We sell crop-care machines through dealers to spraying contractors and larger growers. They want a battery-powered spraying quadcopter that works where tractors can't go.

1. It carries 30 L (30 kg) of spray. Take-off mass is at most 80 kg.
2. Full thrust is at least 1.5 times the take-off weight. It hovers with a full tank at up to 40 °C.
3. It sprays at least 8 L/min in all. The pilot changes droplet size in flight, without changing parts.
4. One battery gives at least 6 minutes in the air from a full tank. Dealers' chargers are for 52 V nominal, 58.8 V full.
5. Ready to fly, it fits on a 3 m square pad.
6. For transport, with the battery out, it fits in 1.8 x 0.9 x 0.8 m. One person folds it without tools, and it then stands by itself on an 8 degree slope.
7. Tank and battery change without tools and can't go in the wrong way round.
8. It follows the ground and sees obstacles ahead, by day and at dusk.
9. It withstands dust, rain, water-based crop chemicals and rinsing with a garden hose. It need not survive being dropped in water.
10. A dealer can change a damaged arm with ordinary hand tools.
11. We plan for 2,000 a year. It is a middle-priced machine: cost matters, but downtime in the season matters more.
12. Our trade is plastics moulding and light metalwork. Walls over 4.5 mm do not mould sound in our shop, and we can't lay up fibre composites ourselves.

**Design reasoning**

## What 30 litres asks of each rotor

The mass budget is 37.8 kg with battery and an empty tank. My count of the pieces and harness comes nearer 42.5 kg, still to be weighed, so I size for 42.5 + 30 = 72.5 kg. Hover then takes 72.5 x 9.81 / 4 = 178 N a rotor. The structural load case is 320 N a rotor.

## Choices that set the layout

| Question | Taken | Rejected | Why it loses |
|---|---|---|---|
| Rotor diameter | 1,092 mm | 800 mm | Hover power goes with 1/diameter: 37% more |
| | | 1,300 mm | Torque goes with diameter: 19% more, 10.1 N m from motors rated at 10 N m |
| Folding | All arms swing rearward | Front and rear arms cross | The sprayers reach 246 mm below the arms' axis and would hit the other arm |
| Battery | Upright behind the tank | Flat under the tank | It is 136 mm thick: 24 mm of ground clearance is left, or the cap rises to about 815 mm |
| Droplets | Spinning discs | Fixed nozzles | Droplet size would need a nozzle change |
| Arm lock | Over-centre latch with springs | Plain drop-in pin | 0.1 mm of play 50 mm from the hinge is 1.3 mm at the rotor |

The front arms lie 472 mm above the floor and the rear arms 418 mm, so the folded front motor mounts pass just above the rear arms' hinged ends.

## Carrying lift across the body

Two extruded channel rails stand 108 mm high, with a 244 mm opening between them for tank and battery. A cross beam joins them at each pair of arms. Each arm's fork, the rail's web and the beam's end are clamped by four M6 bolts, so left and right bending meet in the beam.

At 320 N, the moment at the rail's outer face is 320 x 0.55 = 176 N m. The lower two bolts sit 36 mm from the beam's upper edge: 176 / 0.036 / 2 = 2.4 kN each.

The arm is a carbon tube, 40 mm outside and 36 mm inside, bought cut and drilled. At the sleeve's mouth, 553 mm from the rotor, its stress is 320 x 553 / 2,160 mm³ = 82 MPa. It is bonded 65 mm deep in an aluminium sleeve.

## A hinge without rattle

An 8 mm vertical pin joins sleeve and fork. Disc springs squeeze two phenolic spacers, whose friction holds a folded arm. Open, the sleeve's shoulders stop on the fork.

A handle pulls a stud 6.6 degrees past dead centre, with springs set for 1 kN. The stud's line passes 48 mm from the pin, so it closes the joint with 48 N m. A sideways push of 48 / 0.653 = 74 N at the rotor is needed before the shoulders part. A sprung leaf hooks over the shut handle.

## Motors for a hot day

Each rotor sits directly on a 121 mm outrunner with a 25 mm stack, bought to a rating of 10 N m at 40 °C, with 14.5 N m peak. With an 18 mm stack it would be rated at 7.5 N m, over a tenth less than hover takes. Torque goes with the stack's length: 7.5 x 25 / 18 = 10.4 N m.

- **Hover:** T^1.5 / √(2ρA) / 0.7 = 2.24 kW at 178 N. At an estimated 2,530 rpm (265 rad/s) that is 8.5 N m, 15% below the rating.
- **Peak:** torque goes with thrust, so 14.5 N m gives about 178 x 14.5 / 8.5 = 304 N.

Upward thrust runs from the bell into the shaft's head, then through a clip and the lower bearing into the cast base. Its screws clamp steel sleeves in the nylon mount. Ribs under the bell draw cooling air through the mount.

The blades must be up to 12 mm thick, but our mould limit is 4.5 mm. So each is two shots of one nylon: a spar, then the blade over it.

That nylon is PA6-GF50. In the mounts' PA6-GF30, moist blades are estimated to flutter above 3,700 rpm, close to the 3,500 rpm maximum. Slowing them to 3,700 / 1.15 = about 3,200 rpm would leave 178 x (3,200 / 2,530)² x 288 K / 313 K = 262 N a rotor in 40 °C air, and 1.5 times the weight takes 267 N. PA6-GF50 is about 1.7 times as stiff when moist and 1.15 times as dense, which gives 3,700 x √(1.7 / 1.15) = about 4,500 rpm. The blades need 3,500 x 1.15 = about 4,000 rpm.

## From tank to droplets

Two 5 L/min peristaltic pumps each feed two discs. At 2.5 L/min and 18,000 rpm, a 70 mm disc needs 0.0417 kg/s x 1,885 rad/s x 0.035² = 0.096 N m. Its motor is rated at 0.105 N m, which leaves 0.009 N m for the drag of seal and air. Whether that is enough isn't shown: the drag must be measured, and top speed at full flow lowered or a stronger motor bought if it is more. At the 8 L/min asked for, the liquid takes only 0.077 N m. Droplet size follows disc speed.

The blown tank has 2.5 mm at each side between its widest pads and the rails. A peg enters a 12 mm deep groove in the tank's rear face; the flutes in front are only 4 mm deep and would stop it. Spring hooks hold tank and battery, and tapered pins guide the battery before its contacts meet.

## Materials at 2,000 aircraft a year

| Family | Material | Process | What it asks of the shape |
|---|---|---|---|
| Rails, beams, forks, sleeves | 6061-T6 | Extruded, then machined | Constant sections; screw ports in the beams |
| Motor base and bell, leg seats | A380 | Die-cast; motor parts then turned | Draft, stock on the motor seats |
| Mounts, sprayer holders and heads | PA6-GF30 | Injection moulded | Thin walls and ribs, draft |
| Blades and their spars | PA6-GF50 | Injection moulded in two shots | Thin walls, draft |
| Nose, canopy, tail | ASA | Injection moulded | 2.5 mm walls |
| Tank | HDPE | Blown | Generous radii; flutes and bands stiffen it |
| Decks and shelf | 5052-H32 | Cut flat | Clinch nuts where threads are needed |
| Pins and shafts | Stainless 420 | Turned, hardened, ground | Plain round seats |
| Seals | EPDM rubber and foam | Die-cut | Flat outlines |

Carbon tubes, the rotor motors' stators and magnet rings, the disc motors, pumps, speed controllers, sensors, battery and standard hardware are bought.

## Power, data and hoses

The rotors draw 4 x 52 A and everything else about 20 A. At 46 V, near the end of the battery, that is 10.5 kW. This supposes 94% efficiency from motors and controllers, still to be tested. The battery socket carries 300 A and each rotor plug 70 A.

Supply wires, a data cable, the sprayer's lead and a hose pass through each hinge's open side into the tube. Slit rubber seals go round them afterwards. Hose joints stay outside the electronics bays, and the boards are coated.

A stereo camera looks ahead, a lidar and a radar measure the ground, and two lamps serve at dusk.

## Building and repairing it

1. Bolt rails, beams and forks; add decks and legs.
2. Hang the arms and set their latches.
3. Fit motors and sprayers, built up beforehand, as the harness goes in.
4. Close bulkheads, gaskets and covers.
5. Drop in the tank, fit the propellers, then the battery.

To change an arm, the dealer takes out the battery, opens the covers, unplugs it, frees its hose, slips its harness out of the slit seals and takes out the latch's stud screw and the hinge pin. Both joints' screws go back with fresh thread-locker, and the stud screw is set until its springs are 5.3 mm high. At a front arm, the tank comes out first, and the cable ties and tape that hold its harness are cut and renewed. At a rear arm, the bonded rubber lid over the hose joint must also be peeled off and stuck down again.

## Check against the brief

| Need | Verdict |
|---|---|
| 30 L; 80 kg | About 30.4 L and 72.5 kg, both estimates; to be measured |
| Thrust 1.5 times weight | 4 x 304 / 711 = 1.7 calculated; hinge and thrust to be tested |
| Full-tank hover at 40 °C | Met by the motors' continuous rating: hover takes 8.5 N m of 10 N m at 40 °C, and 10 / 8.5 = 1.18 leaves room for the estimates; motor heating to be tested |
| 8 L/min, droplets set in flight | 10 L/min by pump rating, to be tested through valves and hoses; disc speed is adjustable in flight |
| 6 minutes; 52 V | 52 V met: 14 cells in series, 14 x 4.2 = 58.8 V full; 80% of 1,560 Wh at 10.5 kW gives 7.1 min, to be flown |
| 3 m pad | Met: 2.50 x 2.52 m over the propellers |
| 1.8 x 0.9 x 0.8 m folded | Met: about 1.52 x 0.71 x 0.68 m |
| Stands on 8 degrees | About 9 calculated from an estimated centre of mass, 70 mm ahead of the rear feet and 440 mm up; to be tested |
| Folding, tank and battery without tools | Met by hand latches and hooks; effort to be tested |
| Tank and battery only one way round | Met by peg and guide pins |
| Ground and obstacle sensing | To be tested |
| Dust, rain, chemicals, rinsing | To be tested; small drains stay open, so it isn't proof against immersion |
| Arm change with hand tools | Met, with new thread-locker; a front arm also takes new cable ties and tape, a rear arm adhesive for the lid over the hose joint |
| Middle price | Not costed; made and bought pieces must be priced at 2,000 a year before release |

Some weak spots remain. A quadcopter can't stay up on three rotors. So the flight software must keep it inside a mapped area clear of people, at most 10 m above the ground and no faster than 8 m/s, and stop all rotors within 0.5 s of one failing. The model holds none of that software yet. In that 0.5 s the other three, at full thrust and with an empty tank, could add 3 x 304 / 42.5 x 0.5 = 11 m/s. A fall from 10 m takes 1.4 s, so it comes down within (8 + 11) x (0.5 + 1.4) = 36 m, and people must stay 40 m outside the area's edge. The tank has no baffles against slosh: how far a part-full tank upsets the flight must be worked out and flown before release, and baffles added if the controls can't hold it. The moist blades' flutter speed is only an estimate and is to be tested. No sensor reports an open latch, so the pilot must check all four. That is a miss: each latch needs a switch that keeps the motors from arming until its handle is shut and hooked. Where handle and leaf can both work it, how it is sealed and how its wires cross the hinge to the boards must still be worked out; the model below doesn't have it.

I hold back its release until the latch switches are in, and they, the motors' heating, the blades' flutter speed, the mapped area, the stop after a rotor's failure and flight with a part-full tank are tested, and until its pieces are priced.

design.py (build123d, millimetres) builds the pieces and their assembly, and ends with product, the parts list, where each made piece names the folder of its shop programs. Its other words: bodies: what moves as one, the first standing still; joins: how the copies of a body hold; joints: a tree, each at 0 in the pose drawn; stops: copies that meet at the end of a range; loops: pins that close a linkage; order: each copy with the way it comes from, and how far; show: about six seconds of the product at work; limbs: a latch, tab or flap that bends as part of its piece; carries: the load of its use; yearly: how many are made in a year; spec: the ratings, loads, sizes and flows of such a product; drives: what moves each axis; tools: tool points with their payload; balances: it walks, flies, swims or balances; harnesses: wires and cables with their ends, holds and runs, cut to length. Part 1 of 4:

FILE: design.py
"""Crop-spraying quadcopter, 30 L: four folding arms, four rotors, four disc atomizers."""
import functools
import math

from build123d import *

# Pieces of the fuselage are built about the aircraft's datum: the floor under the middle of the tank, nose toward -y.

# Frame
RAIL_X, RAIL_IN, RAIL_WEB, RAIL_FLANGE = 150, 122, 3, 5
RAIL_BOTTOM, RAIL_TOP = 392, 500
RAIL_FRONT, RAIL_REAR = -275, 410
BEAM_W, BEAM_H, BEAM_WALL, BEAM_BOSS = 68, 42, 3, 12
BEAM_HALF = RAIL_X - RAIL_WEB
FORK_BOLTS = [(y, z) for y in (-28, 28) for z in (-15, 15)]
CABLE_WAY, BUNDLE_D, SEAL_X, SEAL_T, SLIT = 30, 16, 80, 10, 0.1
NUT_HOLE = 5.4  # for a self-clinching nut M4, wherever the wall is too thin to tap
DIVIDER_Y, DIVIDER_T, DIVIDER_H, DIVIDER_Z, DIVIDER_PITCH = 162, 10, 34, 415, 24
TIE_PITCH, HOSE_Z, SPINE_Z, SUPPLY_Z = 125, 447, 465, 483  # three runs along the rails
TIE_YS, TIE_ROWS = range(-95, 300, TIE_PITCH), [(1, HOSE_Z), (1, SUPPLY_Z), (-1, HOSE_Z), (-1, SPINE_Z), (-1, SUPPLY_Z)]
RUN_D, TIE_H = {HOSE_Z: 8, SPINE_Z: 8.5, SUPPLY_Z: 12.5}, 5
CATCH_T, CATCH_W, CATCH_R, CATCH_SCREW_Z, CATCH_PITCH, CATCH_SETTING = 0.8, 50, 3.2, 437, 30, 3
HOOK_L, HOOK_UNDERCUT, RAMP_RUN = 25, 12, 28
GROOVE_Z, GROOVE_H, GROOVE_DEPTH = 522, 20, 14  # in tank and battery, for the catch and the fingers
GUIDE_D, GUIDE_L, GUIDE_TAPER, GUIDE_Y = 10, 30, 10, 280  # the battery's guide pins
KEY_X, KEY_L = 66, 12  # the peg that lets the tank in one way round only

# Arms: x along the arm, +y the side to which it folds
FRONT, REAR = -1, 1
ARMS = [(1, FRONT), (-1, FRONT), (-1, REAR), (1, REAR)]  # side and end of arms 1 to 4
ARM_Z = {FRONT: 472, REAR: 418}
BEAM_Y = {FRONT: -195, REAR: 342}
FOLD = {FRONT: 125, REAR: 55}
SWEEP, ARM_LENGTH, ROLL = 40, 653, 5
HINGE_OUT, HINGE_ALONG = 50, 35
TUBE_D, TUBE_BORE, TUBE_START, TUBE_END = 40, 36, 35, ARM_LENGTH - 62
FORK_H, FORK_GAP, FORK_WEB, FORK_HALF = 56, 42, 6, 36
PIVOT, ANCHOR, LEVER_PIVOT = (0, 15), (-15, -33), (18, -34.5)
PIN_HOLE, PIN_D, PIN_HEAD_D, PIN_HEAD_H, PIN_FLAT, PIN_FLAT_L, PIN_THREAD = 8, 7.95, 13, 2.5, 3, 13, 5
HINGE_SPRING_H, HINGE_WASHER_T = 6.3, 1.2  # the springs squeeze the two spacers, whose friction holds a folded arm
HINGE_PIN_L = FORK_H + HINGE_SPRING_H
ANCHOR_HOLE, ANCHOR_D, ANCHOR_L, ANCHOR_FLAT, ANCHOR_THREAD, ANCHOR_WASHER_T = 10, 9.95, FORK_H + 0.5, 4, 6, 1.6
SLEEVE_SQUARE, SLEEVE_D, COLLAR_D, SOCKET_D = 48, 46.5, 47.5, 40.3
EAR_END, SHOULDER, WINDOW_END, SQUARE_END, COLLAR_START, SLEEVE_END = -10, 13, 28, 32, 86, 100
SPACER_T, SPACER_D, SLEEVE_WINDOW, TUBE_SCREW_X = 1, 24, 20, 60
STOP_COATS = 0.05  # paint and anodising on the two faces of a stop
EAR_H = FORK_GAP - 2 * SPACER_T - 0.2
LUG_IN, LUG_T, LUG_REACH, LUG_START, DOWEL_HOLE = 9.2, 6, 41.5, 10, 4.97
LEVER_T, LEVER_W, LEVER_H, LEVER_CRANK, GRIP_START, LEVER_END = 2, 12, 18, 50, 66, 112
HANDLE_SHUT, STUD_AF, STUD_L, STUD_TIP, LATCH_PIN_L = 4, 6, 72, 8, 20  # the shut handle lies on the collar, 6.6 degrees past centre
LATCH_SPRING_H = 5.3  # the stud screw is set to this height: 1 kN of pull, 35 to 40 N at the grip
SAFETY_Z, SAFETY_BEND, SAFETY_SCREWS = LUG_IN + LUG_T, 76, [(27.5, -29.5), (27.5, -36.5)]
SAFETY_PLAN = [(SAFETY_BEND, -47), (60, -47), (33, -40), (23, -40), (23, -26), (33, -26), (68, -37), (SAFETY_BEND, -37)]
SAFETY_BARB = [(-37, 0), (-36.5, 5.5), (-38, 5.5), (-47, 1.5)]  # y, and depth under the bend: the undercut edge that locks, then the ramp
LATCH_PIN = (LEVER_PIVOT[0] + LEVER_CRANK * math.cos(math.radians(HANDLE_SHUT)), LEVER_PIVOT[1] + LEVER_CRANK * math.sin(math.radians(HANDLE_SHUT)))
LINK_L = math.dist(ANCHOR, LATCH_PIN)
LINK_ANGLE = math.degrees(math.atan2(LATCH_PIN[1] - ANCHOR[1], LATCH_PIN[0] - ANCHOR[0]))

# Motor mounts: origin on the arm's axis under the motor
MOUNT_R, NECK_R, MOUNT_TOP, MOUNT_BOTTOM, MOUNT_STEP = 66, 9, 41, -25, 26
MOUNT_WALL, MOUNT_PLATE, MOUNT_DRAFT, SEAM, RIB_T = 3, 4, 4, 0.2, 2.4
STEP_X = TUBE_END - ARM_LENGTH
NECK_CORNER = (-122, 27)
CLAMP_Y, CLAMP_SEAT = 26.5, -4.2
CLAMP_SCREWS = [(x, s * CLAMP_Y) for x in (-110, -76, 40) for s in (-1, 1)]
CRADLE_XS, SADDLE_YS, KEEL_Y, PEG_X, PEG_D = (-121, -108, -97, -76, -65), (-12, 0, 12), 27.5, -76, 5
TUBE_BOLTS, ESC_SCREWS = [(CRADLE_XS[1], y) for y in SADDLE_YS[::2]], [(-87, -21), (-87, 21)]
LIMITER_D, LIMITER_FLANGE, M4_WASHER_T = 8, 1, 0.8
SIDE_VENTS, TIP_VENT, MOUNT_VENT_H = [(-56, -24), (-18, 14), (20, 46)], (4, 38), 5
TERMINAL_Z, TERMINAL_PITCH, SUPPLY_AT, PHASES_AT, BUS_AT = MOUNT_STEP + 1, 7, (-31, -13), (-31, 10), (-41, -4)
MOTOR_PCD, LEAD_SLOT, LEAD_AT = 56, (24, 10), (0, 46)
HOLDER_PCD, VALVE_X = 26, 50
DRAINS = [(0, -50), (0, 50)]

# Motors and propellers: origin on the mount's top
MOTOR_D, BELL_UNDER, BELL_TOP, PAD_TOP = 121, 47, 51, 52
SHAFT_D, JOURNAL_D, SHAFT_PRESS_D, PILOT_D, PILOT_H = 15, 14.99, 15.04, 20, 4
BEARING_D, BEARING_W, BEARING_ZS = 32, 9, (4, 31)  # 6002
BEARING_SEAT = BEARING_D - 0.02
BEARING_TOP = BEARING_ZS[1] + BEARING_W
BEARING_SPACER = (19, 15.2, BEARING_ZS[1] - BEARING_ZS[0] - BEARING_W - 0.3)  # outside, bore, length
CLIP_GROOVE, CLIP_T = 14.3, 1  # DIN 471 for a 15 shaft
BASE_R, BASE_T = 57, 3
AIR_HOLE_D, AIR_PCDS = 10, (55, 96)
STATOR_BORE, STATOR_D, STACK_BOTTOM, STACK_TOP, TEETH = 76, 110, 12, 37, 36
YOKE_BORE, YOKE_BOTTOM, SPIGOT_D, SPIGOT_BOTTOM, MAGNETS = 116, 6, 116.09, 42, 42
HUB_PCD, HUB_R, HUB_T, HUB_END_R, CAP_PLATE_T, BLADE_BOLT_X = 31, 23, 10, 15, 5, 38
ROOT_D, ROOT_T, WASHER_D, WASHER_T = 36, 12, 28, 1
BUSH_D, BOLT_HOLE, BLADE_SPRING_H = 14, 8.1, 1.3  # the spring sits at half its travel, so the nylon root has room to swell
BUSH_L = ROOT_T + 2 * WASHER_T + BLADE_SPRING_H
ROOT_Z = PAD_TOP + HUB_T + WASHER_T + ROOT_T / 2
CAP_PLATE_Z = PAD_TOP + HUB_T + BUSH_L
PROP_ANGLE = 74
BLADE_LAND = 1  # blunt edges for the parting line
# from the bolt, chord, pitch angle, thickness, rise; 1092 across and 356 pitch
BLADE_ROWS = [(8, 28, 0, 11, 0), (32, 32, 2, 11.5, 0), (66, 50, 14, 11.5, 0), (110, 76, 19, 10, 0), (170, 82, 15, 9, 2), (250, 72, 11, 7.8, 4),
              (340, 58, 9, 6.2, 4), (420, 46, 7, 4.2, 3), (475, 34, 6, 2.6, 1), (508, 16, 6, 1.6, 0)]
BLADE_PROFILE = [(0, 0), (0.07, 0.66), (0.22, 1), (0.48, 0.65), (0.76, 0.22), (1, 0)]  # shares of chord and thickness; the mass lies well forward
# the spar in each of the inner rows: from and to which share of the chord, thickness
SPAR_ROWS = [(0.12, 0.7, 4), (0.12, 0.66, 4), (0.08, 0.65, 4), (0.06, 0.62, 3.5), (0.06, 0.58, 3), (0.06, 0.54, 2.6), (0.08, 0.48, 2.2), (0.14, 0.36, 1.4)]
SPAR_EYE_D, SPAR_EYE_T, GATE_FLAT, PIP_L, PIP_W, PIP_SHARES = 28, 4.4, 0.2, 4, 2, (0.14, 0.42)
SPAR_PROFILE = [(0, 0.4), (0.25, 1), (1, 0.25)]

# Atomizers: origin at the stalk's lower end
STALK_Z, STALK_D, STALK_BORE, STALK_L, STALK_IN_HOLDER = -217, 38, 30, 133, 20
HOLDER_D, HOLDER_WALL, HOLDER_DRAFT = 46, 3, 0.6
HOLDER_L = MOUNT_BOTTOM - STALK_Z - STALK_L + STALK_IN_HOLDER
STALK_SCREW_ZS = (56, STALK_L - STALK_IN_HOLDER / 2)
SPINNER_D, SPINNER_L, SPINNER_PITCH, SPINDLE_D = 32, 62, 16, 5
HEAD_T, SKIRT_D, SKIRT_BOTTOM, INLET_Z = 2, 28, -18, -9
DISC_D, DISC_BOTTOM, DISC_T, DISC_HUB_TOP, VANES, DISC_TEETH = 70, -26, 3, -19, 12, 36
DISC_NUT_Z, LIP_SEAL_D = -22.5, 9
DISC_HUB_D, DISC_HUB_WAIST, DISC_HUB_GROOVE = 9, 7.5, 1
DISC_GROOVE_Z = (DISC_NUT_Z + DISC_HUB_TOP - DISC_HUB_GROOVE) / 2
ELBOW_MOUTH, VALVE_END, VALVE_TOP = (30, 0, 8), -132, -14

# Landing gear
LEG_D, LEG_WALL, LEG_BEND_R, LEG_LEAN, FOOT_X = 20, 2, 40, 10.4, 216
LEG_SPLAY, LEG_MID_Y, SEAT_HALF, FOOT_L, ARCH_RUN, ARCH_H = 30, 39, 229, 170, 80, 60
LEG_RISE = (RAIL_BOTTOM - LEG_D / 2) / math.cos(math.radians(LEG_LEAN))
SEAT_X = FOOT_X - LEG_RISE * math.sin(math.radians(LEG_LEAN))
SEAT_D, SEAT_L, SEAT_FLOOR, SEAT_T, SEAT_BOLT, SEAT_PITCH = 28, 44, 10, 5, 32, 60
SEAT_SCREW_YS = [LEG_MID_Y + end * SEAT_HALF + s * SEAT_PITCH / 2 for end in (FRONT, REAR) for s in (-1, 1)]
FLANGE_X = (RAIL_X + RAIL_IN) / 2
BAR_D, BAR_WALL, BAR_Z = 16, 1.5, {FRONT: 265, REAR: 183}
TEE_D, TEE_H, TEE_SOCKET_D, TEE_FLOOR, TEE_BOLT, TEE_REACH, TEE_GAP = 27, 46, 23, 14, 28, 40, 0.6
TEE_SKEW = math.degrees(math.asin(math.sin(math.radians(LEG_LEAN)) * math.cos(math.radians(LEG_SPLAY))))

# Tank and pumps
TANK_WALL, TANK_FRONT, TANK_REAR, TANK_CORNER, SUMP_Z = 2.5, -158, 154, 18, 160
# height, width, front and rear of the sloping floor
FLOOR_ROWS = [(SUMP_Z, 60, -30, 56), (184, 172, -95, 125), (219, 244, -171, 165), (RAIL_TOP + 10, 244, -171, 165)]
TANK_PAD_W, TANK_PAD_Z = 239, 470  # only these two pads under the stiff head come near the rails
TANK_W, BAND_STEP, BAND_HALF, FLUTE_XS = 232, 5, 70, (66, 84)
TANK_HEAD = (292, 328)
TANK_ROOF = [(-160, 589), (-36, 629), (36, 629), (160, 589)]
RECESS_W, RECESS_Y, RECESS_TOP = 96, -111, 458
FILLER_AT, FILLER_TILT, FILLER_D, FILLER_H, FILLER_PITCH = (93, 0, 610), 18, 94, 50, 6
CAP_D, CAP_H, CAP_WALL, CAP_RIBS, CAP_SEAL_T, CAP_BORE = 110, 34, 3, 12, 2, 99
CAP_Z, NECK_STEP, NECK_STEP_Z = FILLER_H + 0.8 * CAP_SEAL_T, 3, 18
THREAD_Z, THREAD_H, THREAD_TURNS, THREAD_CREST, THREAD_FLANK, THREAD_PLAY = FILLER_H - 20, 2, 2, 1.6, 15, 0.5  # trapezoidal
CAP_CREST, CAP_RELIEF, CAP_GROOVE, CAP_GROOVE_Z = FILLER_D + 2 * THREAD_PLAY, 10, 2.2, THREAD_Z - CAP_Z + 0.35
CAP_THREAD_END = -CAP_RELIEF - THREAD_TURNS * FILLER_PITCH
VENT_STEM_D, VENT_PCD, VENT_D = 4, 12, 20
OUTLET_D, OUTLET_L, OUTLET_BORE, GASKET_D, GASKET_T = 24, 16, 14, 38, 2  # M24 x 2
GASKET_FITTED = 0.8 * GASKET_T
OUTLET_NUT_H, FILTER_TOP, GAUGE_AT, GAUGE_TIE_Z = 5, 153, (6, 37), 220
BOSS_D, BOSS_H, BRACKET_SCREWS = 20, 7, [(x, z) for z in (208, 352) for x in (-22, 22)]  # welded on the tank
COUPLING_Z, COUPLING_TOP, COUPLING_PITCH, MANIFOLD_X = 19, 50, 13, 7.5
PUMP_X, PUMP_Z, PUMP_D, BRACKET_Y = 50, 147, 43, -121
PUMP_SCREWS, PUMP_SEAT = [(-13, 36), (13, 36)], 25
METER_Z, METER_SCREWS, HOSE_X, HOSE_Y = 322, [(-15, 0), (15, 0)], 11, -137

# Nose
SHELL_WALL, NOSE_TIP = 2.5, -402
NOSE_ROWS = [(RAIL_FRONT, 150, 392), (-338, 141, 394), (-385, 121, 404), (NOSE_TIP, 109, 418)]  # y, half width, bottom
NOSE_TIP_TOP = 470
HOOD_FRONT, HOOD_REAR = -410, -365
HOOD = [(-62, 424), (62, 424), (69, 434), (69, 468), (56, 510), (-56, 510), (-69, 468), (-69, 434)]
CHIN = [(24, 428), (42, 435), (41, 437.6), (23.5, 430.8)]  # right half of the lip under the window
BROW = [(-394, [(86, 455), (85, 470), (68, 526, 8)]), (-406, [(75, 455), (74, 469), (59.5, 514.5, 7)])]  # y and right half of the bevel round the hood
WINDOW_W, WINDOW_H, WINDOW_T, WINDOW_Z, WINDOW_R = 100, 60, 2, 474, 5
CAMERA_SCREWS, CAMERA_Y = [(-57, 460), (57, 460)], -397
LAMPS, LAMP_D = [(-84.5, 450), (84.5, 450)], 27
# height, then (half width, y) of the rear corner, the widest place and the front corner, and the corners' radius
CANOPY_ROWS = [(462, (93, -170), (133, -300), (103, -402), 16), (523, (90, -172), (130, -298), (90, -398), 16),
               (546, (86, -174), (121, -281), (74, -372), 16), (565, (77, -176), (105, -266), (59, -340), 15),
               (580, (59, -179), (76, -251), (44, -306), 13), (590, (38, -183), (47, -238), (30, -276), 11), (596, (22, -188), (28, -226), (19, -252), 8)]
REAR_EAR_Y, FRONT_EAR, EAR_HALF, EAR_T, EAR_NUT_HOLE = -188, (124, -345), 8, 3, 6.4  # the canopy's ears
RIM_GAP, RIM_FOAM, SHELF_FOAM, SOCKET_FOAM = 1, 1.5, 6, 3  # the foam gaskets are squeezed by a third
STRIP_W, SILL_FOAM, SILL_SQUEEZE, TAIL_FOAM, FLOOR_FOAM, FLOOR_LIP = 8, 5, 1.5, 6, 3, 1.5
HOOD_STRIP, HOOD_STRIP_R, HOOD_STRIP_Y = [(68.9, 471), (56.6, 510.8)], 5, -402.5  # right half of its middle line in (x, z)
RAIL_PAD, PAD_FOAM = (26, 12), 3
MAST_Y, MAST_D, MAST_H, MAST_FOOT_T, MAST_PITCH = -236, 30, 80, 4.5, 60
MAST_HEAD_D, MAST_HEAD_H, MAST_OFFSET, AERIAL_D, AERIAL_H, AERIAL_PITCH = 52, 20, 5, 34, 37, 42
WHIP_X, WHIP_Y, WHIP_PITCH, WHIP_L, COAX_HOLE = 200, -110, 16, 110, (-128, 422)
SMA_D, SMA_PITCH, WHIP_JACK_L = 6.35, 25.4 / 36, 11  # 1/4-36 UNS

# Decks and electronics
DECK_T, DECK_Z, STANDOFF_L, BOARD_T = 3, RAIL_BOTTOM + RAIL_FLANGE, 12, 1.6
DECK_SCREW_YS, FLOOR_SCREW_YS, TAIL_SCREW_YS = (-264, -236), (386, 402), (322, 396)
NOSE_SCREWS = [(x, -330) for x in (-88, -30, 30, 88)]
FLIGHT_BOARD, FLIGHT_Y, FLIGHT_HOLES = (150, 80), -296, [(x, y) for x in (-70, 0, 70) for y in (-35, 35)]
POWER_BOARD, POWER_T, POWER_Y, POWER_HOLES = (120, 92), 2, 361, [(x, y) for x in (-55, 55) for y in (-41, 41)]
VOLTS, FULL_VOLTS = 52, 58.8
MOTOR_AMPS, PHASE_AMPS, ATOMIZER_AMPS, NOSE_AMPS = 52, 62, 4.4, 10.8  # in loaded hover on a low battery, at full flow
# pin 1 of each socket on its board
FLIGHT_PLUGS = {"J1": (-61, 31), "J2": (36, 31), "J3": (-36, 31), "J4": (20, 31), "J5": (-16, 30), "J6": (9, 30),
                "J7": (-58, -29), "J8": (55, -29), "J9": (-40, -29), "J10": (36, -29), "J11": (63, 14)}
POWER_PLUGS = {"J6": (42, -26), "J7": (-48, -26), "J8": (39, 27)}
ROTOR_SOCKETS = [(-60, -4, 90), (60, -4, -90), (18, 46, 0), (-18, 46, 0)]  # mouth and heading of the rotors' sockets, J2 to J5
PLUG_W, PLUG_H, PLUG_PINS, PLUG_PIN_D, PLUG_L = 26, 13, [(-6, -14), (6, -14)], 5, 20
SOCKET_Y, SOCKET_SCREW_X, SOCKET_TOP, SOCKET_BLADES = 334, 42, 548, range(-25, 26, 10)
SOCKET_PINS = [(-28, 8), (-14, 8), (14, 8), (28, 8), (-2, 1.5), (2, 1.5)]  # x and diameter: two plus, two minus, CAN high, CAN low
SHELF_Z = ARM_Z[FRONT] + BEAM_H / 2
SHELF_SCREWS, MANIFOLD_SCREWS, BEAM_DRAINS = [(x, y) for x in (-111, 111) for y in (-10, 10)], [(-10, 0), (10, 0)], [(-50, 0), (50, 0)]
FEED_PORTS = [(-MANIFOLD_X, 0), (MANIFOLD_X, 0)]
BULKHEAD_T, BULKHEAD_Y, BULKHEAD_SQUEEZE, LID_T = 4, {FRONT: -220, REAR: 314}, 0.5, 3  # y of their rear faces
NOSE_WAYS = {"right": (34, 442), "left": (-34, 442), "spine": (-66, 440), "tank": (18, 440)}  # x and z
LID_Z, LID_SUPPLY, LID_SIGNAL = ARM_Z[REAR] + BEAM_H / 2, (38, 352), (45, 333)
INERTIAL_AT, INERTIAL_H = (108, -252), 22
INERTIAL_SCREWS = [(INERTIAL_AT[0], INERTIAL_AT[1] + s * 12) for s in (-1, 1)]
MODULE_Y, COMPUTER_X, RADIO_X = -222, -36, 52
MODULE_SCREWS = [(x, -246) for x in (COMPUTER_X - 40, COMPUTER_X + 40, RADIO_X - 22, RADIO_X + 22)]
MODULE_FACE, MODULE_PORT_Z = MODULE_Y - 34, SHELF_Z + 15
COMPUTER_PORTS, RADIO_PORTS = [(COMPUTER_X - 10, 8), (0, 13)], [(RADIO_X - 23, 5)] + [(RADIO_X + 8 + x, SMA_D) for x in (18, -18, 6, -6)]  # x and diameter: M8, USB-C; M5, SMA
SENSOR_Y, RADAR_SCREWS, RADAR_LEAD = -250, NOSE_SCREWS[1:3], (-2, -235)
RADAR_Y, RADAR_EAR_Z = RADAR_SCREWS[0][1], 386  # well ahead of lidar and crossbar, for a free view of the ground
LIDAR_ARM_X, LIDAR_ARM, LIDAR_ARM_PITCH, LIDAR_ARM_BOTTOM = 32.5, (15, 36), 24, 292
LIDAR_Z, LIDAR_SCREW_ZS, LIDAR_LEAD = 320, (310, 330), (-24, -235)
TANK_SOCKET_AT, VENT_AT, FITTING_L = (16, -200), (78, -240), 10
TAIL_FRONT, TAIL_END, TAIL_TOP = 306, 484, 526
BATTERY_Y, BATTERY_L = 236, 136

ALONG_X = Plane.YZ  # sketch in (y, z), height along x
ALONG_Y = Plane(origin=(0, 0, 0), x_dir=(1, 0, 0), z_dir=(0, -1, 0))  # sketch in (x, z), height along -y
ORIGIN = [(0, 0)]


# Features that the pieces share

def tan(degrees):
    return math.tan(math.radians(degrees))


def circle_of(count, diameter, start=45):
    """Points spaced evenly on a pitch circle."""
    turns = [math.radians(start + 360 * k / count) for k in range(count)]
    return [(diameter / 2 * math.cos(a), diameter / 2 * math.sin(a)) for a in turns]


def both_sides(half):
    """A whole outline from its right half."""
    return half + [(-p[0], *p[1:]) for p in reversed(half)]


def outline(corners, plane=Plane.XY, radius=0, inset=0):
    """A sketch through corners (x, y) or (x, y, radius), drawn in by inset."""
    with BuildSketch(plane) as sketch:
        with BuildLine():
            Polyline(*[c[:2] for c in corners], close=True)
        make_face()
        for corner in corners:
            if r := corner[2] if len(corner) > 2 else radius:
                fillet(sketch.vertices().sort_by_distance((*corner[:2], 0))[0], r)
        if inset:
            offset(amount=-inset, kind=Kind.INTERSECTION)
    return sketch.sketch


def prism(corners, start, end, plane=Plane.XY, radius=0, mode=Mode.ADD):
    extrude(outline(corners, plane.offset(start), radius), amount=end - start, dir=plane.z_dir, mode=mode)


def block(xs, ys, zs, radius=0, mode=Mode.ADD):
    prism([(xs[0], ys[0]), (xs[1], ys[0]), (xs[1], ys[1]), (xs[0], ys[1])], *zs, radius=radius, mode=mode)


def bosses(points, d, start, end, plane=Plane.XY, draft=0, mode=Mode.ADD):
    """Round bosses, d across at start; they narrow toward end by the draft."""
    height = abs(end - start)
    radii = (d / 2, d / 2 - height * tan(draft))
    with Locations(*[plane.location * Pos(x, y, (start + end) / 2) for x, y in points]):
        if draft:
            Cone(*(radii if end > start else radii[::-1]), height, mode=mode)
        else:
            Cylinder(d / 2, height, mode=mode)


def holes(points, d, start, end, plane=Plane.XY, draft=0):
    bosses(points, d, start, end, plane, draft, Mode.SUBTRACT)


def turned(profile, mode=Mode.ADD):
    """A profile of (radius, z), revolved about z."""
    revolve(outline(profile, Plane.XZ), Axis.Z, mode=mode)


def hexagon(flats, start, end, plane=Plane.XY, mode=Mode.ADD):
    prism(circle_of(6, flats / math.cos(math.pi / 6), 0), start, end, plane, mode=mode)


def rib(xs, ys, root, tip, mode=Mode.ADD):
    """A rib that thins from its root by three quarters of a degree a side."""
    corners = [(xs[0], ys[0]), (xs[1], ys[0]), (xs[1], ys[1]), (xs[0], ys[1])]
    loft([outline(corners, Plane.XY.offset(root)), outline(corners, Plane.XY.offset(tip), inset=abs(tip - root) * tan(0.75))], ruled=True, mode=mode)


def ring(outer, bore, start, end):
    with BuildPart() as piece:
        bosses(ORIGIN, outer, start, end)
        holes(ORIGIN, bore, start, end)
    return piece.part


def plate(corners, drilled, bottom, thickness=DECK_T, radius=3):
    """A flat plate; drilled lists (points, diameter)."""
    with BuildPart() as piece:
        prism(corners, bottom, bottom + thickness, radius=radius)
        for points, d in drilled:
            holes(points, d, bottom, bottom + thickness)
    return piece.part


def slit_sheet(face, thickness, ways):
    """Soft sheet with a hole for each cable, slit from there to its edge; ways lists (point, diameter, end of the slit)."""
    with BuildPart() as piece:
        with BuildSketch():
            add(face)
            for point, d, end in ways:
                with Locations(Plane(origin=point, x_dir=Vector(end) - Vector(point))):
                    Circle(d / 2, mode=Mode.SUBTRACT)
                    Rectangle(math.dist(point, end) + 1, SLIT, align=(Align.MIN, Align.CENTER), mode=Mode.SUBTRACT)
        extrude(amount=thickness)
    return piece.part


def disc_springs(outer, bore, thickness, count, fitted):
    """Cones set face to face and squeezed to their fitted height; a nested pair is one cone."""
    step, land = fitted / count, 0.4
    with BuildPart() as stack:
        for k in range(count):
            s, middle = (-1) ** k, fitted - (k + 0.5) * step
            eye, rim = middle + s * step / 2, middle - s * step / 2
            turned([(bore / 2, eye), (bore / 2 + land, eye), (outer / 2, rim + s * thickness), (outer / 2, rim), (outer / 2 - land, rim), (bore / 2, eye - s * thickness)])
    return stack.part


# Frame

def rail_holes():
    """(points, diameter) in the web (y, z), the top flange (y) and the bottom flange (y); 4 and 5 are tapped."""
    web = [([(BEAM_Y[end] + y, ARM_Z[end] + z) for end in BEAM_Y for y, z in FORK_BOLTS], 6.6),
           ([(BEAM_Y[end], ARM_Z[end]) for end in BEAM_Y], CABLE_WAY),
           ([(DIVIDER_Y, DIVIDER_Z + s * DIVIDER_PITCH / 2) for s in (-1, 1)], 4.5),
           ([COAX_HOLE], 12),
           ([(y + s * CATCH_PITCH / 2, CATCH_SCREW_Z) for y in (0, BATTERY_Y) for s in (-1, 1)], NUT_HOLE)]
    top = [([MAST_Y - MAST_PITCH / 2, MAST_Y + MAST_PITCH / 2, REAR_EAR_Y, *TAIL_SCREW_YS], 4), ([GUIDE_Y], 5), ([MAST_Y], 12)]
    bottom = [(SEAT_SCREW_YS, 5), ([WHIP_Y - WHIP_PITCH / 2, WHIP_Y + WHIP_PITCH / 2], 4), ([*DECK_SCREW_YS, *FLOOR_SCREW_YS], 4.5)]
    return web, top, bottom


def rail_section(side):
    """A channel that opens inward and carries the cables past tank and battery, in (x, z)."""
    low, high = RAIL_BOTTOM + RAIL_FLANGE, RAIL_TOP - RAIL_FLANGE
    corners = [(RAIL_IN, RAIL_BOTTOM, 1), (RAIL_X, RAIL_BOTTOM, 1), (RAIL_X, RAIL_TOP, 1), (RAIL_IN, RAIL_TOP, 2),
               (RAIL_IN, high, 1), (BEAM_HALF, high, 0), (BEAM_HALF, low, 0), (RAIL_IN, low, 1)]
    return [(side * x, z, r) for x, z, r in corners]


def rail(side):
    web, top, bottom = rail_holes()
    with BuildPart() as piece:
        prism(rail_section(side), -RAIL_REAR, -RAIL_FRONT, ALONG_Y)
        for points, d in web:
            holes(points, d, side * BEAM_HALF, side * RAIL_X, ALONG_X)
        for ys, d in top:
            holes([(side * FLANGE_X, y) for y in ys], d, RAIL_TOP - RAIL_FLANGE, RAIL_TOP)
        for ys, d in bottom:
            holes([(side * FLANGE_X, y) for y in ys], d, RAIL_BOTTOM, RAIL_BOTTOM + RAIL_FLANGE)
    return piece.part


def make_right_rail():
    return rail(1)


def make_left_rail():
    return rail(-1)


def beam_section(plane=Plane.XY):
    """A trough with a screw port in each corner."""
    with BuildSketch(plane) as section:
        RectangleRounded(BEAM_W, BEAM_H, BEAM_BOSS / 2)
        with Locations((0, -BEAM_WALL)):
            RectangleRounded(BEAM_W - 2 * BEAM_BOSS, BEAM_H, 2, mode=Mode.SUBTRACT)
        RectangleRounded(BEAM_W - 2 * BEAM_WALL, BEAM_H - 2 * BEAM_BOSS, 2, mode=Mode.SUBTRACT)
        fillet([v for v in section.vertices() if abs(abs(v.X) - BEAM_W / 2 + BEAM_BOSS) < 0.01 and v.Y < BEAM_BOSS], 4)
        with Locations(*FORK_BOLTS):
            Circle(2.5, mode=Mode.SUBTRACT)
    return section.sketch


def make_cross_beam():
    with BuildPart() as beam:
        extrude(beam_section(ALONG_X), amount=BEAM_HALF, both=True)
        for side in (-1, 1):
            holes(FORK_BOLTS, 6, side * BEAM_HALF, side * (BEAM_HALF - 20), ALONG_X)
        holes(SHELF_SCREWS, NUT_HOLE, 0, BEAM_H)  # in the rear beam they drain the trough
        holes(MANIFOLD_SCREWS + BEAM_DRAINS, 4.5, 0, BEAM_H)
        holes(FEED_PORTS, 10, 0, BEAM_W, ALONG_Y)  # the rear feed hoses pass here
    return beam.part


def divider_section(plane=Plane.XY):
    with BuildSketch(plane) as section:
        RectangleRounded(DIVIDER_T, DIVIDER_H, 4)
        RectangleRounded(DIVIDER_T - 4, DIVIDER_PITCH - 10, 1, mode=Mode.SUBTRACT)
        with GridLocations(0, DIVIDER_PITCH, 1, 2):
            Circle(1.65, mode=Mode.SUBTRACT)
    return section.sketch


def make_divider():
    """Parts the tank's bay from the battery's"""
    with BuildPart() as divider:
        extrude(divider_section(ALONG_X), amount=BEAM_HALF, both=True)
        for side in (-1, 1):
            holes(circle_of(2, DIVIDER_PITCH, 90), 4, side * BEAM_HALF, side * (BEAM_HALF - 12), ALONG_X)
        holes([(KEY_X, 0)], 4, -DIVIDER_T, DIVIDER_T, ALONG_Y)
    return divider.part


def cable_seal_cut():
    """Fills the beam's trough and grips the arm's cables, which go in and out through its slit; only its back is bonded"""
    neck, half, lip, roof = BEAM_W / 2 - BEAM_BOSS, BEAM_W / 2 - BEAM_WALL, BEAM_H / 2 - BEAM_BOSS, BEAM_H / 2 - BEAM_WALL
    corners = both_sides([(neck + 0.3, -roof), (neck + 0.3, -lip), (half, -lip), (half, lip), (neck + 0.3, lip), (neck + 0.3, roof)])
    return outline(corners, radius=2), SEAL_T, [((0, 0), BUNDLE_D, (0, -roof))]


def make_cable_seal():
    return slit_sheet(*cable_seal_cut())


def tube_plug_cut():
    """Slit too: it is laid round the cables and pushed into the arm's tip"""
    with BuildSketch() as disc:
        Circle(TUBE_BORE / 2 + 0.3)
    return disc.sketch, SEAL_T, [((0, 0), BUNDLE_D, (0, TUBE_BORE / 2 + 0.3))]


def make_tube_plug():
    return slit_sheet(*tube_plug_cut())


def catch_grooves(lip, wall=0):
    """Cuts a groove along each side of the tank's or the battery's head. Its floor falls inward, so that a pull draws the hook in."""
    mouth, back, top = TANK_HEAD[0] / 2, TANK_HEAD[0] / 2 - GROOVE_DEPTH, GROOVE_Z + GROOVE_H
    corners = [(mouth, GROOVE_Z - 9, 0), (mouth, GROOVE_Z, lip), (back, GROOVE_Z - GROOVE_DEPTH * tan(HOOK_UNDERCUT), 3), (back, top - GROOVE_DEPTH, 4),
               (mouth, top, lip), (mouth, top + 5, 0), (mouth + 5, top + 5, 0), (mouth + 5, GROOVE_Z - 9, 0)]
    for side in (-1, 1):
        extrude(outline([(side * x, z, r) for x, z, r in corners], ALONG_Y, inset=-wall), amount=RAIL_REAR, both=True, mode=Mode.SUBTRACT)


def catch_path():
    """The leaf's middle line in (x, z): up the rail, in along the groove's floor, and out again as a ramp and finger tab."""
    slope = math.radians(HOOK_UNDERCUT)
    knee = GROOVE_Z + (RAIL_X + CATCH_T / 2 - TANK_HEAD[0] / 2) * math.tan(slope) + CATCH_T / 2 / math.cos(slope)
    nose = (-HOOK_L * math.cos(slope), knee - HOOK_L * math.sin(slope))
    return [(0, CATCH_SCREW_Z - 9), (0, knee), nose, (nose[0] + RAMP_RUN, nose[1] + RAMP_RUN)]


def make_catch():
    """A leaf that hooks into the groove of the tank or the battery; its slots set the hook down on the groove's floor"""
    with BuildPart() as catch:
        with BuildSketch(ALONG_Y):
            with BuildLine():
                FilletPolyline(*catch_path(), radius=CATCH_R + CATCH_T / 2)
            trace(line_width=CATCH_T)
        extrude(amount=CATCH_W / 2, both=True)
        with BuildSketch(ALONG_X):
            with Locations(*[(s * CATCH_PITCH / 2, CATCH_SCREW_Z) for s in (-1, 1)]):
                SlotCenterToCenter(CATCH_SETTING, 4.5, rotation=90)
        extrude(amount=CATCH_T, both=True, mode=Mode.SUBTRACT)
    return catch.part


# Arm hinges

def hinge_in_fork(end):
    return Pos(HINGE_OUT, end * HINGE_ALONG) * Rot(0, 0, end * SWEEP)


def cheek_corners(end):
    """The fork's cheek from above. Its two edges beside the pivot stop the sleeve's shoulder, open and folded."""
    def on_shoulder(fold, along):
        point = (hinge_in_fork(end) * Pos(PIVOT) * Rot(0, 0, fold) * Pos(SHOULDER - STOP_COATS, along)).position
        return point.X, point.Y

    heel, toe = on_shoulder(0, -42), on_shoulder(FOLD[end], 20)
    knuckle = (*on_shoulder(0, SHOULDER * tan(FOLD[end] / 2)), SHOULDER + 1)
    if end == FRONT:
        return [(0, heel[1]), (*heel, 5), knuckle, (*toe, 12), (2 * FORK_WEB, FORK_HALF), (0, FORK_HALF)]
    return [(0, -FORK_HALF), (2 * FORK_WEB, -FORK_HALF), (68, -9, 10), (*heel, 5), knuckle, (0, toe[1] - toe[0] * tan(SWEEP + FOLD[end] - 90))]


def fork(end):
    with BuildPart() as piece:
        prism(cheek_corners(end), -FORK_H / 2, FORK_H / 2)
        block((FORK_WEB, 100), (-100, 100), (-FORK_GAP / 2, FORK_GAP / 2), mode=Mode.SUBTRACT)
        holes(FORK_BOLTS, 6.6, 0, FORK_WEB, ALONG_X)
        holes(ORIGIN, CABLE_WAY, 0, FORK_WEB, ALONG_X)
        holes([PIVOT], PIN_HOLE, -FORK_H, FORK_H, Plane(hinge_in_fork(end)))
        holes([ANCHOR], ANCHOR_HOLE, -FORK_H, FORK_H, Plane(hinge_in_fork(end)))
    return piece.part


def make_front_fork():
    return fork(FRONT)


def make_rear_fork():
    return fork(REAR)


def sleeve_section(plane=Plane.XY):
    """A square tube with two ribs, of which the handle's lugs are left."""
    with BuildSketch(plane) as section:
        RectangleRounded(SLEEVE_SQUARE, SLEEVE_SQUARE, 3)
        with Locations(*[(-LUG_REACH / 2, s * (LUG_IN + LUG_T / 2)) for s in (-1, 1)]):
            RectangleRounded(LUG_REACH, LUG_T, 1)
        Circle(TUBE_BORE / 2, mode=Mode.SUBTRACT)
    return section.sketch


SLEEVE_OUTSIDE = [(COLLAR_D / 2 - 0.5, SLEEVE_END), (COLLAR_D / 2, SLEEVE_END - 0.5), (COLLAR_D / 2, COLLAR_START),
                  (SLEEVE_D / 2, COLLAR_START - 4), (SLEEVE_D / 2, SQUARE_END)]
SLEEVE_INSIDE = [(SOCKET_D / 2 + 0.8, SLEEVE_END), (SOCKET_D / 2, SLEEVE_END - 0.8), (SOCKET_D / 2, TUBE_START - 0.5), (TUBE_BORE / 2 - 0.5, TUBE_START - 0.5)]


def make_arm_sleeve():
    with BuildPart() as sleeve:
        extrude(sleeve_section(ALONG_X.offset(EAR_END)), amount=SLEEVE_END - EAR_END)
        for waste in (SLEEVE_OUTSIDE + [(60, SQUARE_END), (60, SLEEVE_END)], SLEEVE_INSIDE + [(TUBE_BORE / 2 - 0.5, SLEEVE_END)]):
            revolve(outline([(x, r) for r, x in waste]), Axis.X, mode=Mode.SUBTRACT)
        for s in (-1, 1):
            block((EAR_END, SHOULDER), (-50, 50), (s * EAR_H / 2, s * 30), mode=Mode.SUBTRACT)
        block((EAR_END, LUG_START), (-50, -SLEEVE_SQUARE / 2), (-30, 30), mode=Mode.SUBTRACT)
        block((EAR_END, WINDOW_END), (0, 50), (-SLEEVE_WINDOW / 2, SLEEVE_WINDOW / 2), mode=Mode.SUBTRACT)
        holes([PIVOT], PIN_HOLE, -30, 30)
        holes([LEVER_PIVOT], DOWEL_HOLE, -30, 30)
        holes(SAFETY_SCREWS, 3, LUG_IN, SAFETY_Z)
        holes([(TUBE_SCREW_X, 0)], 3, -30, 30)
    return sleeve.part


def pin_profile(d, length):
    return [(0, -length), (d / 2 - 0.3, -length), (d / 2, 0.5 - length), (d / 2, 0), (PIN_HEAD_D / 2, 0), (PIN_HEAD_D / 2, PIN_HEAD_H), (0, PIN_HEAD_H)]


def headed_pin(d, length, screw_d):
    turned(pin_profile(d, length))
    holes(ORIGIN, screw_d, -length, 14 - length)
    holes(ORIGIN, {5: 4.2, 6: 5}[screw_d], -length, 18 - length)


def make_hinge_pin():
    with BuildPart() as pin:
        headed_pin(PIN_D, HINGE_PIN_L, PIN_THREAD)
    return pin.part


def make_anchor_pin():
    """Turns in the fork; the stud is screwed into its flat"""
    with BuildPart() as pin:
        headed_pin(ANCHOR_D, ANCHOR_L, ANCHOR_THREAD)
        block((ANCHOR_FLAT, ANCHOR_D), (-ANCHOR_D, ANCHOR_D), (-FORK_H / 2 - 4, -FORK_H / 2 + 4), mode=Mode.SUBTRACT)
        holes([(0, -FORK_H / 2)], 4, -ANCHOR_D, ANCHOR_D, ALONG_X)
    return pin.part


def make_latch_pin():
    """The stud screw slides in it, and pulls on its flat through the disc springs"""
    with BuildPart() as pin:
        Cylinder(PIN_D / 2, LATCH_PIN_L)
        chamfer(pin.edges().filter_by(GeomType.CIRCLE).sort_by(Axis.Z)[-1], 0.4)
        block((PIN_FLAT, PIN_D), (-PIN_D, PIN_D), (-PIN_FLAT_L / 2, PIN_FLAT_L / 2), mode=Mode.SUBTRACT)
        holes(ORIGIN, 4.2, -PIN_D, PIN_D, ALONG_X)
    return pin.part


def make_latch_stud():
    with BuildPart() as stud:
        hexagon(STUD_AF, 0, STUD_L)
        turned([(0, -STUD_TIP), (1.5, -STUD_TIP), (2, 0.5 - STUD_TIP), (2, -1.2), (1.5, -1.2), (1.5, 0), (0, 0)])
        holes(ORIGIN, 4, STUD_L - 11, STUD_L)
        holes(ORIGIN, 3.3, STUD_L - 14, STUD_L)
    return stud.part


def make_latch_handle():
    """Two cheeks that straddle the stud, joined by the grip"""
    edge, back, half = -LEVER_W / 2, -LEVER_W / 2 - 2 * LEVER_T, LEVER_H / 2
    with BuildPart() as handle:
        for s in (-1, 1):
            block((0, LEVER_END), (edge, -edge), (s * (half - LEVER_T), s * half))
            bosses(ORIGIN, LEVER_W, s * (half - LEVER_T), s * half)
        prism([(edge, half), (back, half, 2 * LEVER_T - 0.01), (back, -half, 2 * LEVER_T - 0.01), (edge, -half), (edge, LEVER_T - half),
               (back + LEVER_T, LEVER_T - half, LEVER_T - 0.01), (back + LEVER_T, half - LEVER_T, LEVER_T - 0.01), (edge, half - LEVER_T)], GRIP_START, LEVER_END, ALONG_X)
        holes(ORIGIN, 5.1, -half, half)
        holes([(LEVER_CRANK, 0)], PIN_HOLE, -half, half)
    return handle.part


def make_safety_catch():
    """A leaf on the sleeve's lug. Its barb clicks down behind the shut handle, which opens only while a finger lifts the leaf"""
    top, tangent, inner = SAFETY_Z + CATCH_T, SAFETY_Z - CATCH_R, SAFETY_BEND + CATCH_R
    with BuildPart() as catch:
        prism(SAFETY_PLAN, SAFETY_Z, top)
        revolve(catch.faces().sort_by(Axis.X)[-1], Axis((SAFETY_BEND, 0, tangent), (0, 1, 0)), 90)
        prism([(y, tangent - depth) for y, depth in SAFETY_BARB] + [(SAFETY_BARB[-1][0], tangent)], inner, inner + CATCH_T, ALONG_X)
        holes(SAFETY_SCREWS, 3.2, SAFETY_Z, top)
    return catch.part


def make_hinge_spacer():
    return ring(SPACER_D, 8.3, 0, SPACER_T)


def arm_tube(roll):
    """The holes at its tip take the motor mount's peg and bolts."""
    with BuildPart() as tube:
        bosses(ORIGIN, TUBE_D, TUBE_START, TUBE_END, ALONG_X)
        holes(ORIGIN, TUBE_BORE, TUBE_START, TUBE_END, ALONG_X)
        holes([(TUBE_SCREW_X, 0)], 3.2, -TUBE_D, TUBE_D)
        for points, d in (([(PEG_X, 0)], PEG_D + 0.1), (TUBE_BOLTS, 4.2)):
            holes(points, d, -TUBE_D, TUBE_D, Plane(Pos(ARM_LENGTH, 0) * Rot(roll, 0, 0)))
    return tube.part


# Motor mounts

def teardrop(z, inset=0):
    """The mount from above: the motor's circle, run out by tangents to the neck's two corners."""
    normal = math.degrees(math.atan2(NECK_CORNER[1], NECK_CORNER[0]) - math.acos((MOUNT_R - NECK_R) / math.hypot(*NECK_CORNER)))
    with BuildSketch(Plane.XY.offset(z)) as plan:
        with BuildLine():
            head = CenterArc((0, 0), MOUNT_R - inset, -normal, 2 * normal)
            left = CenterArc(NECK_CORNER, NECK_R - inset, normal, 180 - normal)
            right = CenterArc((NECK_CORNER[0], -NECK_CORNER[1]), NECK_R - inset, 180, 180 - normal)
            for a, b in ((head, left), (left, right), (right, head)):
                Line(a @ 1, b @ 0)
        make_face()
    return plan.sketch


@functools.cache
def mount_top_body(wall=0, roof=0):
    """The top half's outside, or with wall and roof the room in it; the step carries the speed controller."""
    with BuildPart() as body:
        extrude(teardrop(SEAM, wall), amount=MOUNT_TOP - roof - SEAM, taper=MOUNT_DRAFT)
        fillet(body.edges().group_by(Axis.Z)[-1], 5 - wall)
        prism([(-140, MOUNT_STEP - roof), (STEP_X + wall, MOUNT_STEP - roof), (STEP_X + wall + 2, MOUNT_TOP + 4), (-140, MOUNT_TOP + 4)], -80, 80, ALONG_Y, mode=Mode.SUBTRACT)
    return body.part


def cradle(root, seam):
    """Keeps a grid of ribs and the tube bolts' bosses out of a half's room; the tube's bore makes a saddle of them."""
    for x in CRADLE_XS:
        rib((x - RIB_T / 2, x + RIB_T / 2), (-70, 70), root, seam, Mode.SUBTRACT)
    for y in SADDLE_YS:
        rib((-140, CRADLE_XS[-1]), (y - RIB_T / 2, y + RIB_T / 2), root, root / 2, Mode.SUBTRACT)
    holes(TUBE_BOLTS, 9.5, seam, root, draft=-0.75)


def tube_seat(end):
    mouth = NECK_CORNER[0] - NECK_R
    holes(ORIGIN, TUBE_D, mouth, end, ALONG_X)
    holes(ORIGIN, TUBE_D + 2, mouth, mouth + 3, ALONG_X, draft=25)  # eases the edge that bears on the tube


def mount_vents(z):
    """Notches in a half's rim, z deep. The bell's fan draws its air through them."""
    def notch(a, b):
        return [(a, 0), (b, 0), (b - 1, z, 2), (a + 1, z, 2)]

    for s in (-1, 1):
        for xs in SIDE_VENTS:
            prism(notch(*xs), *sorted((s * 36, s * 70)), ALONG_Y, mode=Mode.SUBTRACT)
        prism(notch(*sorted(s * y for y in TIP_VENT)), 49, 70, ALONG_X, mode=Mode.SUBTRACT)


BASE_AIR_HOLES = circle_of(4, AIR_PCDS[0], 0) + [p for p in circle_of(18, AIR_PCDS[1], 0) if math.dist(p, LEAD_AT) > 20]


def make_mount_top():
    under, under_step = MOUNT_TOP - MOUNT_PLATE, MOUNT_STEP - MOUNT_PLATE
    with BuildPart() as room:
        add(mount_top_body(MOUNT_WALL, MOUNT_PLATE))
        holes(CLAMP_SCREWS, 10, SEAM, under, draft=-0.75)
        cradle(under_step, SEAM)
        for y in (-KEEL_Y, KEEL_Y):
            rib((-140, 70), (y - RIB_T / 2, y + RIB_T / 2), under, 14, Mode.SUBTRACT)
        for x in (0, 40):
            rib((x - RIB_T / 2, x + RIB_T / 2), (-KEEL_Y, KEEL_Y), under, 27, Mode.SUBTRACT)
    with BuildPart() as top:
        add(mount_top_body())
        add(room.part, mode=Mode.SUBTRACT)
        tube_seat(STEP_X)
        holes(CLAMP_SCREWS, 5, SEAM, SEAM + 9)  # heat-set inserts
        holes(CLAMP_SCREWS[:4], 4.6, SEAM + 9, under_step, draft=0.5)
        holes(CLAMP_SCREWS[4:], 4.6, SEAM + 9, under, draft=0.5)
        holes(ESC_SCREWS, 4.5, under_step, MOUNT_STEP)
        holes(TUBE_BOLTS, 4.3, SEAM, MOUNT_STEP)
        holes(circle_of(4, MOTOR_PCD), LIMITER_D, under, MOUNT_TOP)
        holes([(x, y) for x, y in BASE_AIR_HOLES if x > -30 and not 10 < abs(y) < 40], AIR_HOLE_D, under, MOUNT_TOP, draft=1)  # those that miss the ribs
        mount_vents(MOUNT_VENT_H)
        rib((STEP_X - 2, STEP_X + 8), (-23, 23), under_step - 1, MOUNT_TOP + 1, Mode.SUBTRACT)  # window for the controller's terminals
        with BuildSketch(Plane.XY.offset(under)):
            with Locations(LEAD_AT):
                SlotOverall(*LEAD_SLOT)
        extrude(amount=MOUNT_PLATE, taper=1, mode=Mode.SUBTRACT)
    return top.part


@functools.cache
def mount_bottom_body(wall=0, floor=0):
    """The bottom half's outside with its screw wells, or with wall and floor the room in it."""
    with BuildPart() as body:
        extrude(teardrop(-SEAM, wall), amount=MOUNT_BOTTOM + floor + SEAM, taper=MOUNT_DRAFT)
        fillet(body.edges().group_by(Axis.Z)[0], 6 - wall)
        if wall:
            holes(CLAMP_SCREWS, 14, -SEAM, MOUNT_BOTTOM, draft=-0.75)
        else:
            holes(CLAMP_SCREWS, 9.6, CLAMP_SEAT, MOUNT_BOTTOM, draft=-0.75)
    return body.part


def make_mount_bottom():
    floor = MOUNT_BOTTOM + MOUNT_WALL
    with BuildPart() as room:
        add(mount_bottom_body(MOUNT_WALL, MOUNT_WALL))
        cradle(floor, -SEAM)
        rib((STEP_X, STEP_X + RIB_T), (-70, 70), floor, -15, Mode.SUBTRACT)  # the tube stops here
    with BuildPart() as bottom:
        add(mount_bottom_body())
        add(room.part, mode=Mode.SUBTRACT)
        tube_seat(STEP_X - 1)
        bosses([(PEG_X, 0)], PEG_D, floor, -TUBE_BORE / 2, draft=1)
        bosses(ORIGIN, 16, floor, floor + 1.5, draft=2)  # keeps water out of the stalk
        holes(DRAINS, 4, MOUNT_BOTTOM, floor)
        holes(CLAMP_SCREWS, 4.5, CLAMP_SEAT, 0)
        holes(TUBE_BOLTS, 4.3, MOUNT_BOTTOM, 0)
        mount_vents(-MOUNT_VENT_H)
        holes(circle_of(4, HOLDER_PCD), 3.4, MOUNT_BOTTOM, floor)
        holes([(0, 0), (VALVE_X, 0)], 12.4, MOUNT_BOTTOM, floor + 1.5, draft=-1)
    return bottom.part

def make_speed_controller():
    """Its supply and bus leads are potted in; the three wells are filled with silicone once the phases are soldered."""
    with BuildPart() as esc:
        block((-125, STEP_X - 1), (-29, 29), (MOUNT_STEP, 50), 5)
        for y in range(-24, 25, 6):
            block((-118, STEP_X), (y - 1.8, y + 1.8), (43, 50), mode=Mode.SUBTRACT)
        block((STEP_X - 1, -26), (-21, 21), (TERMINAL_Z, TERMINAL_Z + 9))
        holes([(PHASES_AT[0], PHASES_AT[1] + k * TERMINAL_PITCH) for k in (-1, 0, 1)], 4.4, TERMINAL_Z, TERMINAL_Z + 7)
        holes(ESC_SCREWS + TUBE_BOLTS, 4, MOUNT_STEP, MOUNT_STEP + 10)
    return esc.part


def make_limiter():
    """The motor screw clamps this steel sleeve, and not the nylon round it"""
    with BuildPart() as limiter:
        turned([(2.65, -LIMITER_FLANGE), (6, -LIMITER_FLANGE), (6, 0), (LIMITER_D / 2, 0), (LIMITER_D / 2, MOUNT_PLATE), (2.65, MOUNT_PLATE)])
    return limiter.part


# Motors

BASE_BORE = [(BEARING_SEAT / 2 + 0.4, 0), (BEARING_SEAT / 2, 0.6), (BEARING_SEAT / 2, BEARING_ZS[0] + BEARING_W), (14, BEARING_ZS[0] + BEARING_W),
             (14, BEARING_ZS[1]), (BEARING_SEAT / 2, BEARING_ZS[1]), (BEARING_SEAT / 2, BEARING_TOP - 0.6), (BEARING_SEAT / 2 + 0.4, BEARING_TOP)]
STATOR_SEAT = [(STATOR_BORE / 2 - 0.55, STACK_TOP), (STATOR_BORE / 2 - 0.05, STACK_TOP - 0.5), (STATOR_BORE / 2 - 0.05, STACK_BOTTOM), (39.5, STACK_BOTTOM)]


def make_motor_base():
    with BuildPart() as base:
        turned(BASE_BORE + [(19.5, BEARING_TOP), (20.5, BASE_T, 1), (34.3, BASE_T, 1), (35.3, STACK_TOP)] + STATOR_SEAT
               + [(40, BASE_T, 0.8), (BASE_R - 0.2, BASE_T), (BASE_R, 0)])
        bosses(circle_of(4, MOTOR_PCD), 10, BASE_T, 11, draft=3)
        holes(circle_of(4, MOTOR_PCD), 5, 0, 11)
        holes(BASE_AIR_HOLES, AIR_HOLE_D, BASE_T, 0, draft=5)
        with BuildSketch():
            with Locations(LEAD_AT):
                SlotOverall(*LEAD_SLOT)
        extrude(amount=BASE_T, mode=Mode.SUBTRACT)
    return base.part


def make_motor_bell():
    rim, spigot = MOTOR_D / 2, SPIGOT_D / 2
    with BuildPart() as bell:
        turned([(SHAFT_D / 2, SPIGOT_BOTTOM), (13, SPIGOT_BOTTOM), (13.3, BELL_UNDER), (54.7, BELL_UNDER, 1),
                (55, SPIGOT_BOTTOM), (spigot - 0.4, SPIGOT_BOTTOM), (spigot, SPIGOT_BOTTOM + 0.8), (spigot, BELL_UNDER), (rim, BELL_UNDER),
                (rim - 0.3, BELL_TOP, 1), (HUB_R + 0.5, BELL_TOP), (HUB_R, PAD_TOP), (SHAFT_D / 2 + 0.6, PAD_TOP), (SHAFT_D / 2, PAD_TOP - 0.6)])
        bosses(circle_of(4, HUB_PCD), 9, BELL_UNDER, SPIGOT_BOTTOM, draft=3)
        with BuildSketch(Plane.XY.offset(BELL_UNDER)):  # fan ribs
            with PolarLocations(34, 8, 22.5):
                Rectangle(43, 3)
        extrude(amount=-3)
        holes(circle_of(8, 80, 0), 20, BELL_UNDER, BELL_TOP, draft=4)
        with BuildSketch(Plane.XY.offset(BELL_TOP)):
            with PolarLocations(rim, 16):
                RectangleRounded(8, 12, 1.5)
        extrude(amount=-2, mode=Mode.SUBTRACT)
        holes(circle_of(4, HUB_PCD), 4, SPIGOT_BOTTOM, PAD_TOP)
    return bell.part


SHAFT_PROFILE = [(SHAFT_D / 2 - 0.5, 0.5), (JOURNAL_D / 2, 1.3), (JOURNAL_D / 2, SPIGOT_BOTTOM - 0.5), (SHAFT_PRESS_D / 2, SPIGOT_BOTTOM),
                 (SHAFT_PRESS_D / 2, PAD_TOP), (PILOT_D / 2 - 0.03, PAD_TOP), (PILOT_D / 2 - 0.03, PAD_TOP + PILOT_H)]


def make_motor_shaft():
    """Slides through both bearings; a wave spring under the bell preloads them against the circlip."""
    with BuildPart() as shaft:
        turned([(0, 0.5), *SHAFT_PROFILE, (0, PAD_TOP + PILOT_H)])
        add(ring(PILOT_D, CLIP_GROOVE, BEARING_ZS[0] - CLIP_T - 0.1, BEARING_ZS[0]), mode=Mode.SUBTRACT)
    return shaft.part


def make_bearing_spacer():
    """Backs the upper inner ring; it is just short enough to leave the spring its preload."""
    return ring(*BEARING_SPACER[:2], 0, BEARING_SPACER[2])


def make_stator():
    with BuildPart() as stator:
        with BuildSketch(Plane.XY.offset(STACK_BOTTOM)):
            Circle(42)
            with PolarLocations(48, TEETH):
                Rectangle(STATOR_D - 96, 3.4)
            Circle(STATOR_BORE / 2, mode=Mode.SUBTRACT)
        extrude(amount=STACK_TOP - STACK_BOTTOM)
        holes(ORIGIN, STATOR_BORE + 1, STACK_BOTTOM, STACK_BOTTOM + 1, draft=45)
    return stator.part


def make_winding():
    """A coil on each tooth, the ring that links them, and the sleeve of the three leads."""
    with BuildPart() as winding:
        with Locations((0, 0, (STACK_BOTTOM + STACK_TOP) / 2)):
            with PolarLocations(47.7, TEETH):
                Box(11, 6.8, STACK_TOP - STACK_BOTTOM + 7)
                Box(12, 3.4, STACK_TOP - STACK_BOTTOM, mode=Mode.SUBTRACT)
        add(ring(98, 87, 6, 9))
        with BuildSketch(Plane.XY.offset(7)):
            with Locations(LEAD_AT):
                SlotOverall(LEAD_SLOT[0] - 2, LEAD_SLOT[1] - 2)
        extrude(amount=-12)
    return winding.part


def make_magnet_ring():
    with BuildPart() as yoke:
        turned([(YOKE_BORE / 2, YOKE_BOTTOM), (MOTOR_D / 2, YOKE_BOTTOM), (MOTOR_D / 2, BELL_UNDER), (YOKE_BORE / 2 + 0.5, BELL_UNDER), (YOKE_BORE / 2, BELL_UNDER - 0.5)])
        with Locations((0, 0, (STACK_BOTTOM + STACK_TOP) / 2)):
            with PolarLocations(57.1, MAGNETS):
                Box(3, 6.5, STACK_TOP - STACK_BOTTOM)
    return yoke.part


# Propellers

BLADE_BOLTS = [(-BLADE_BOLT_X, 0), (BLADE_BOLT_X, 0)]


def hub_outline(middle):
    with BuildSketch() as plan:
        SlotCenterToCenter(2 * BLADE_BOLT_X, 2 * HUB_END_R)
        Circle(middle)
        fillet([v for v in plan.vertices() if abs(v.X) < middle], 10)
    return plan.sketch


def make_hub_plate():
    with BuildPart() as hub:
        extrude(hub_outline(HUB_R), amount=HUB_T)
        holes(ORIGIN, PILOT_D, 0, HUB_T)
        holes(circle_of(4, HUB_PCD), 4.5, 0, HUB_T)
        holes(BLADE_BOLTS, 8, 0, HUB_T)
    return hub.part


def make_cap_plate():
    with BuildPart() as cap:
        extrude(hub_outline(HUB_END_R + 3), amount=CAP_PLATE_T)
        holes(ORIGIN, PILOT_D, 0, CAP_PLATE_T)
        holes(BLADE_BOLTS, BOLT_HOLE, 0, CAP_PLATE_T)
    return cap.part


def mean_line(row, hand, share):
    """(y, z) at a share of the chord behind the leading edge; hand 1 turns anticlockwise."""
    _, chord, pitch, _, rise = row
    ahead = (0.45 - share) * chord
    return hand * ahead, rise + ahead * tan(pitch) + share * (1 - share) * chord * min(pitch, 8) / 60


def aerofoil(row, hand, profile, lead, trail, thickness):
    """One station's x, and its upper and lower curve from the leading edge back."""
    stations = [(*mean_line(row, hand, lead + (trail - lead) * share), (BLADE_LAND + (thickness - BLADE_LAND) * swell) / 2) for share, swell in profile]
    return row[0], [(y, z + half) for y, z, half in stations], [(y, z - half) for y, z, half in stations]
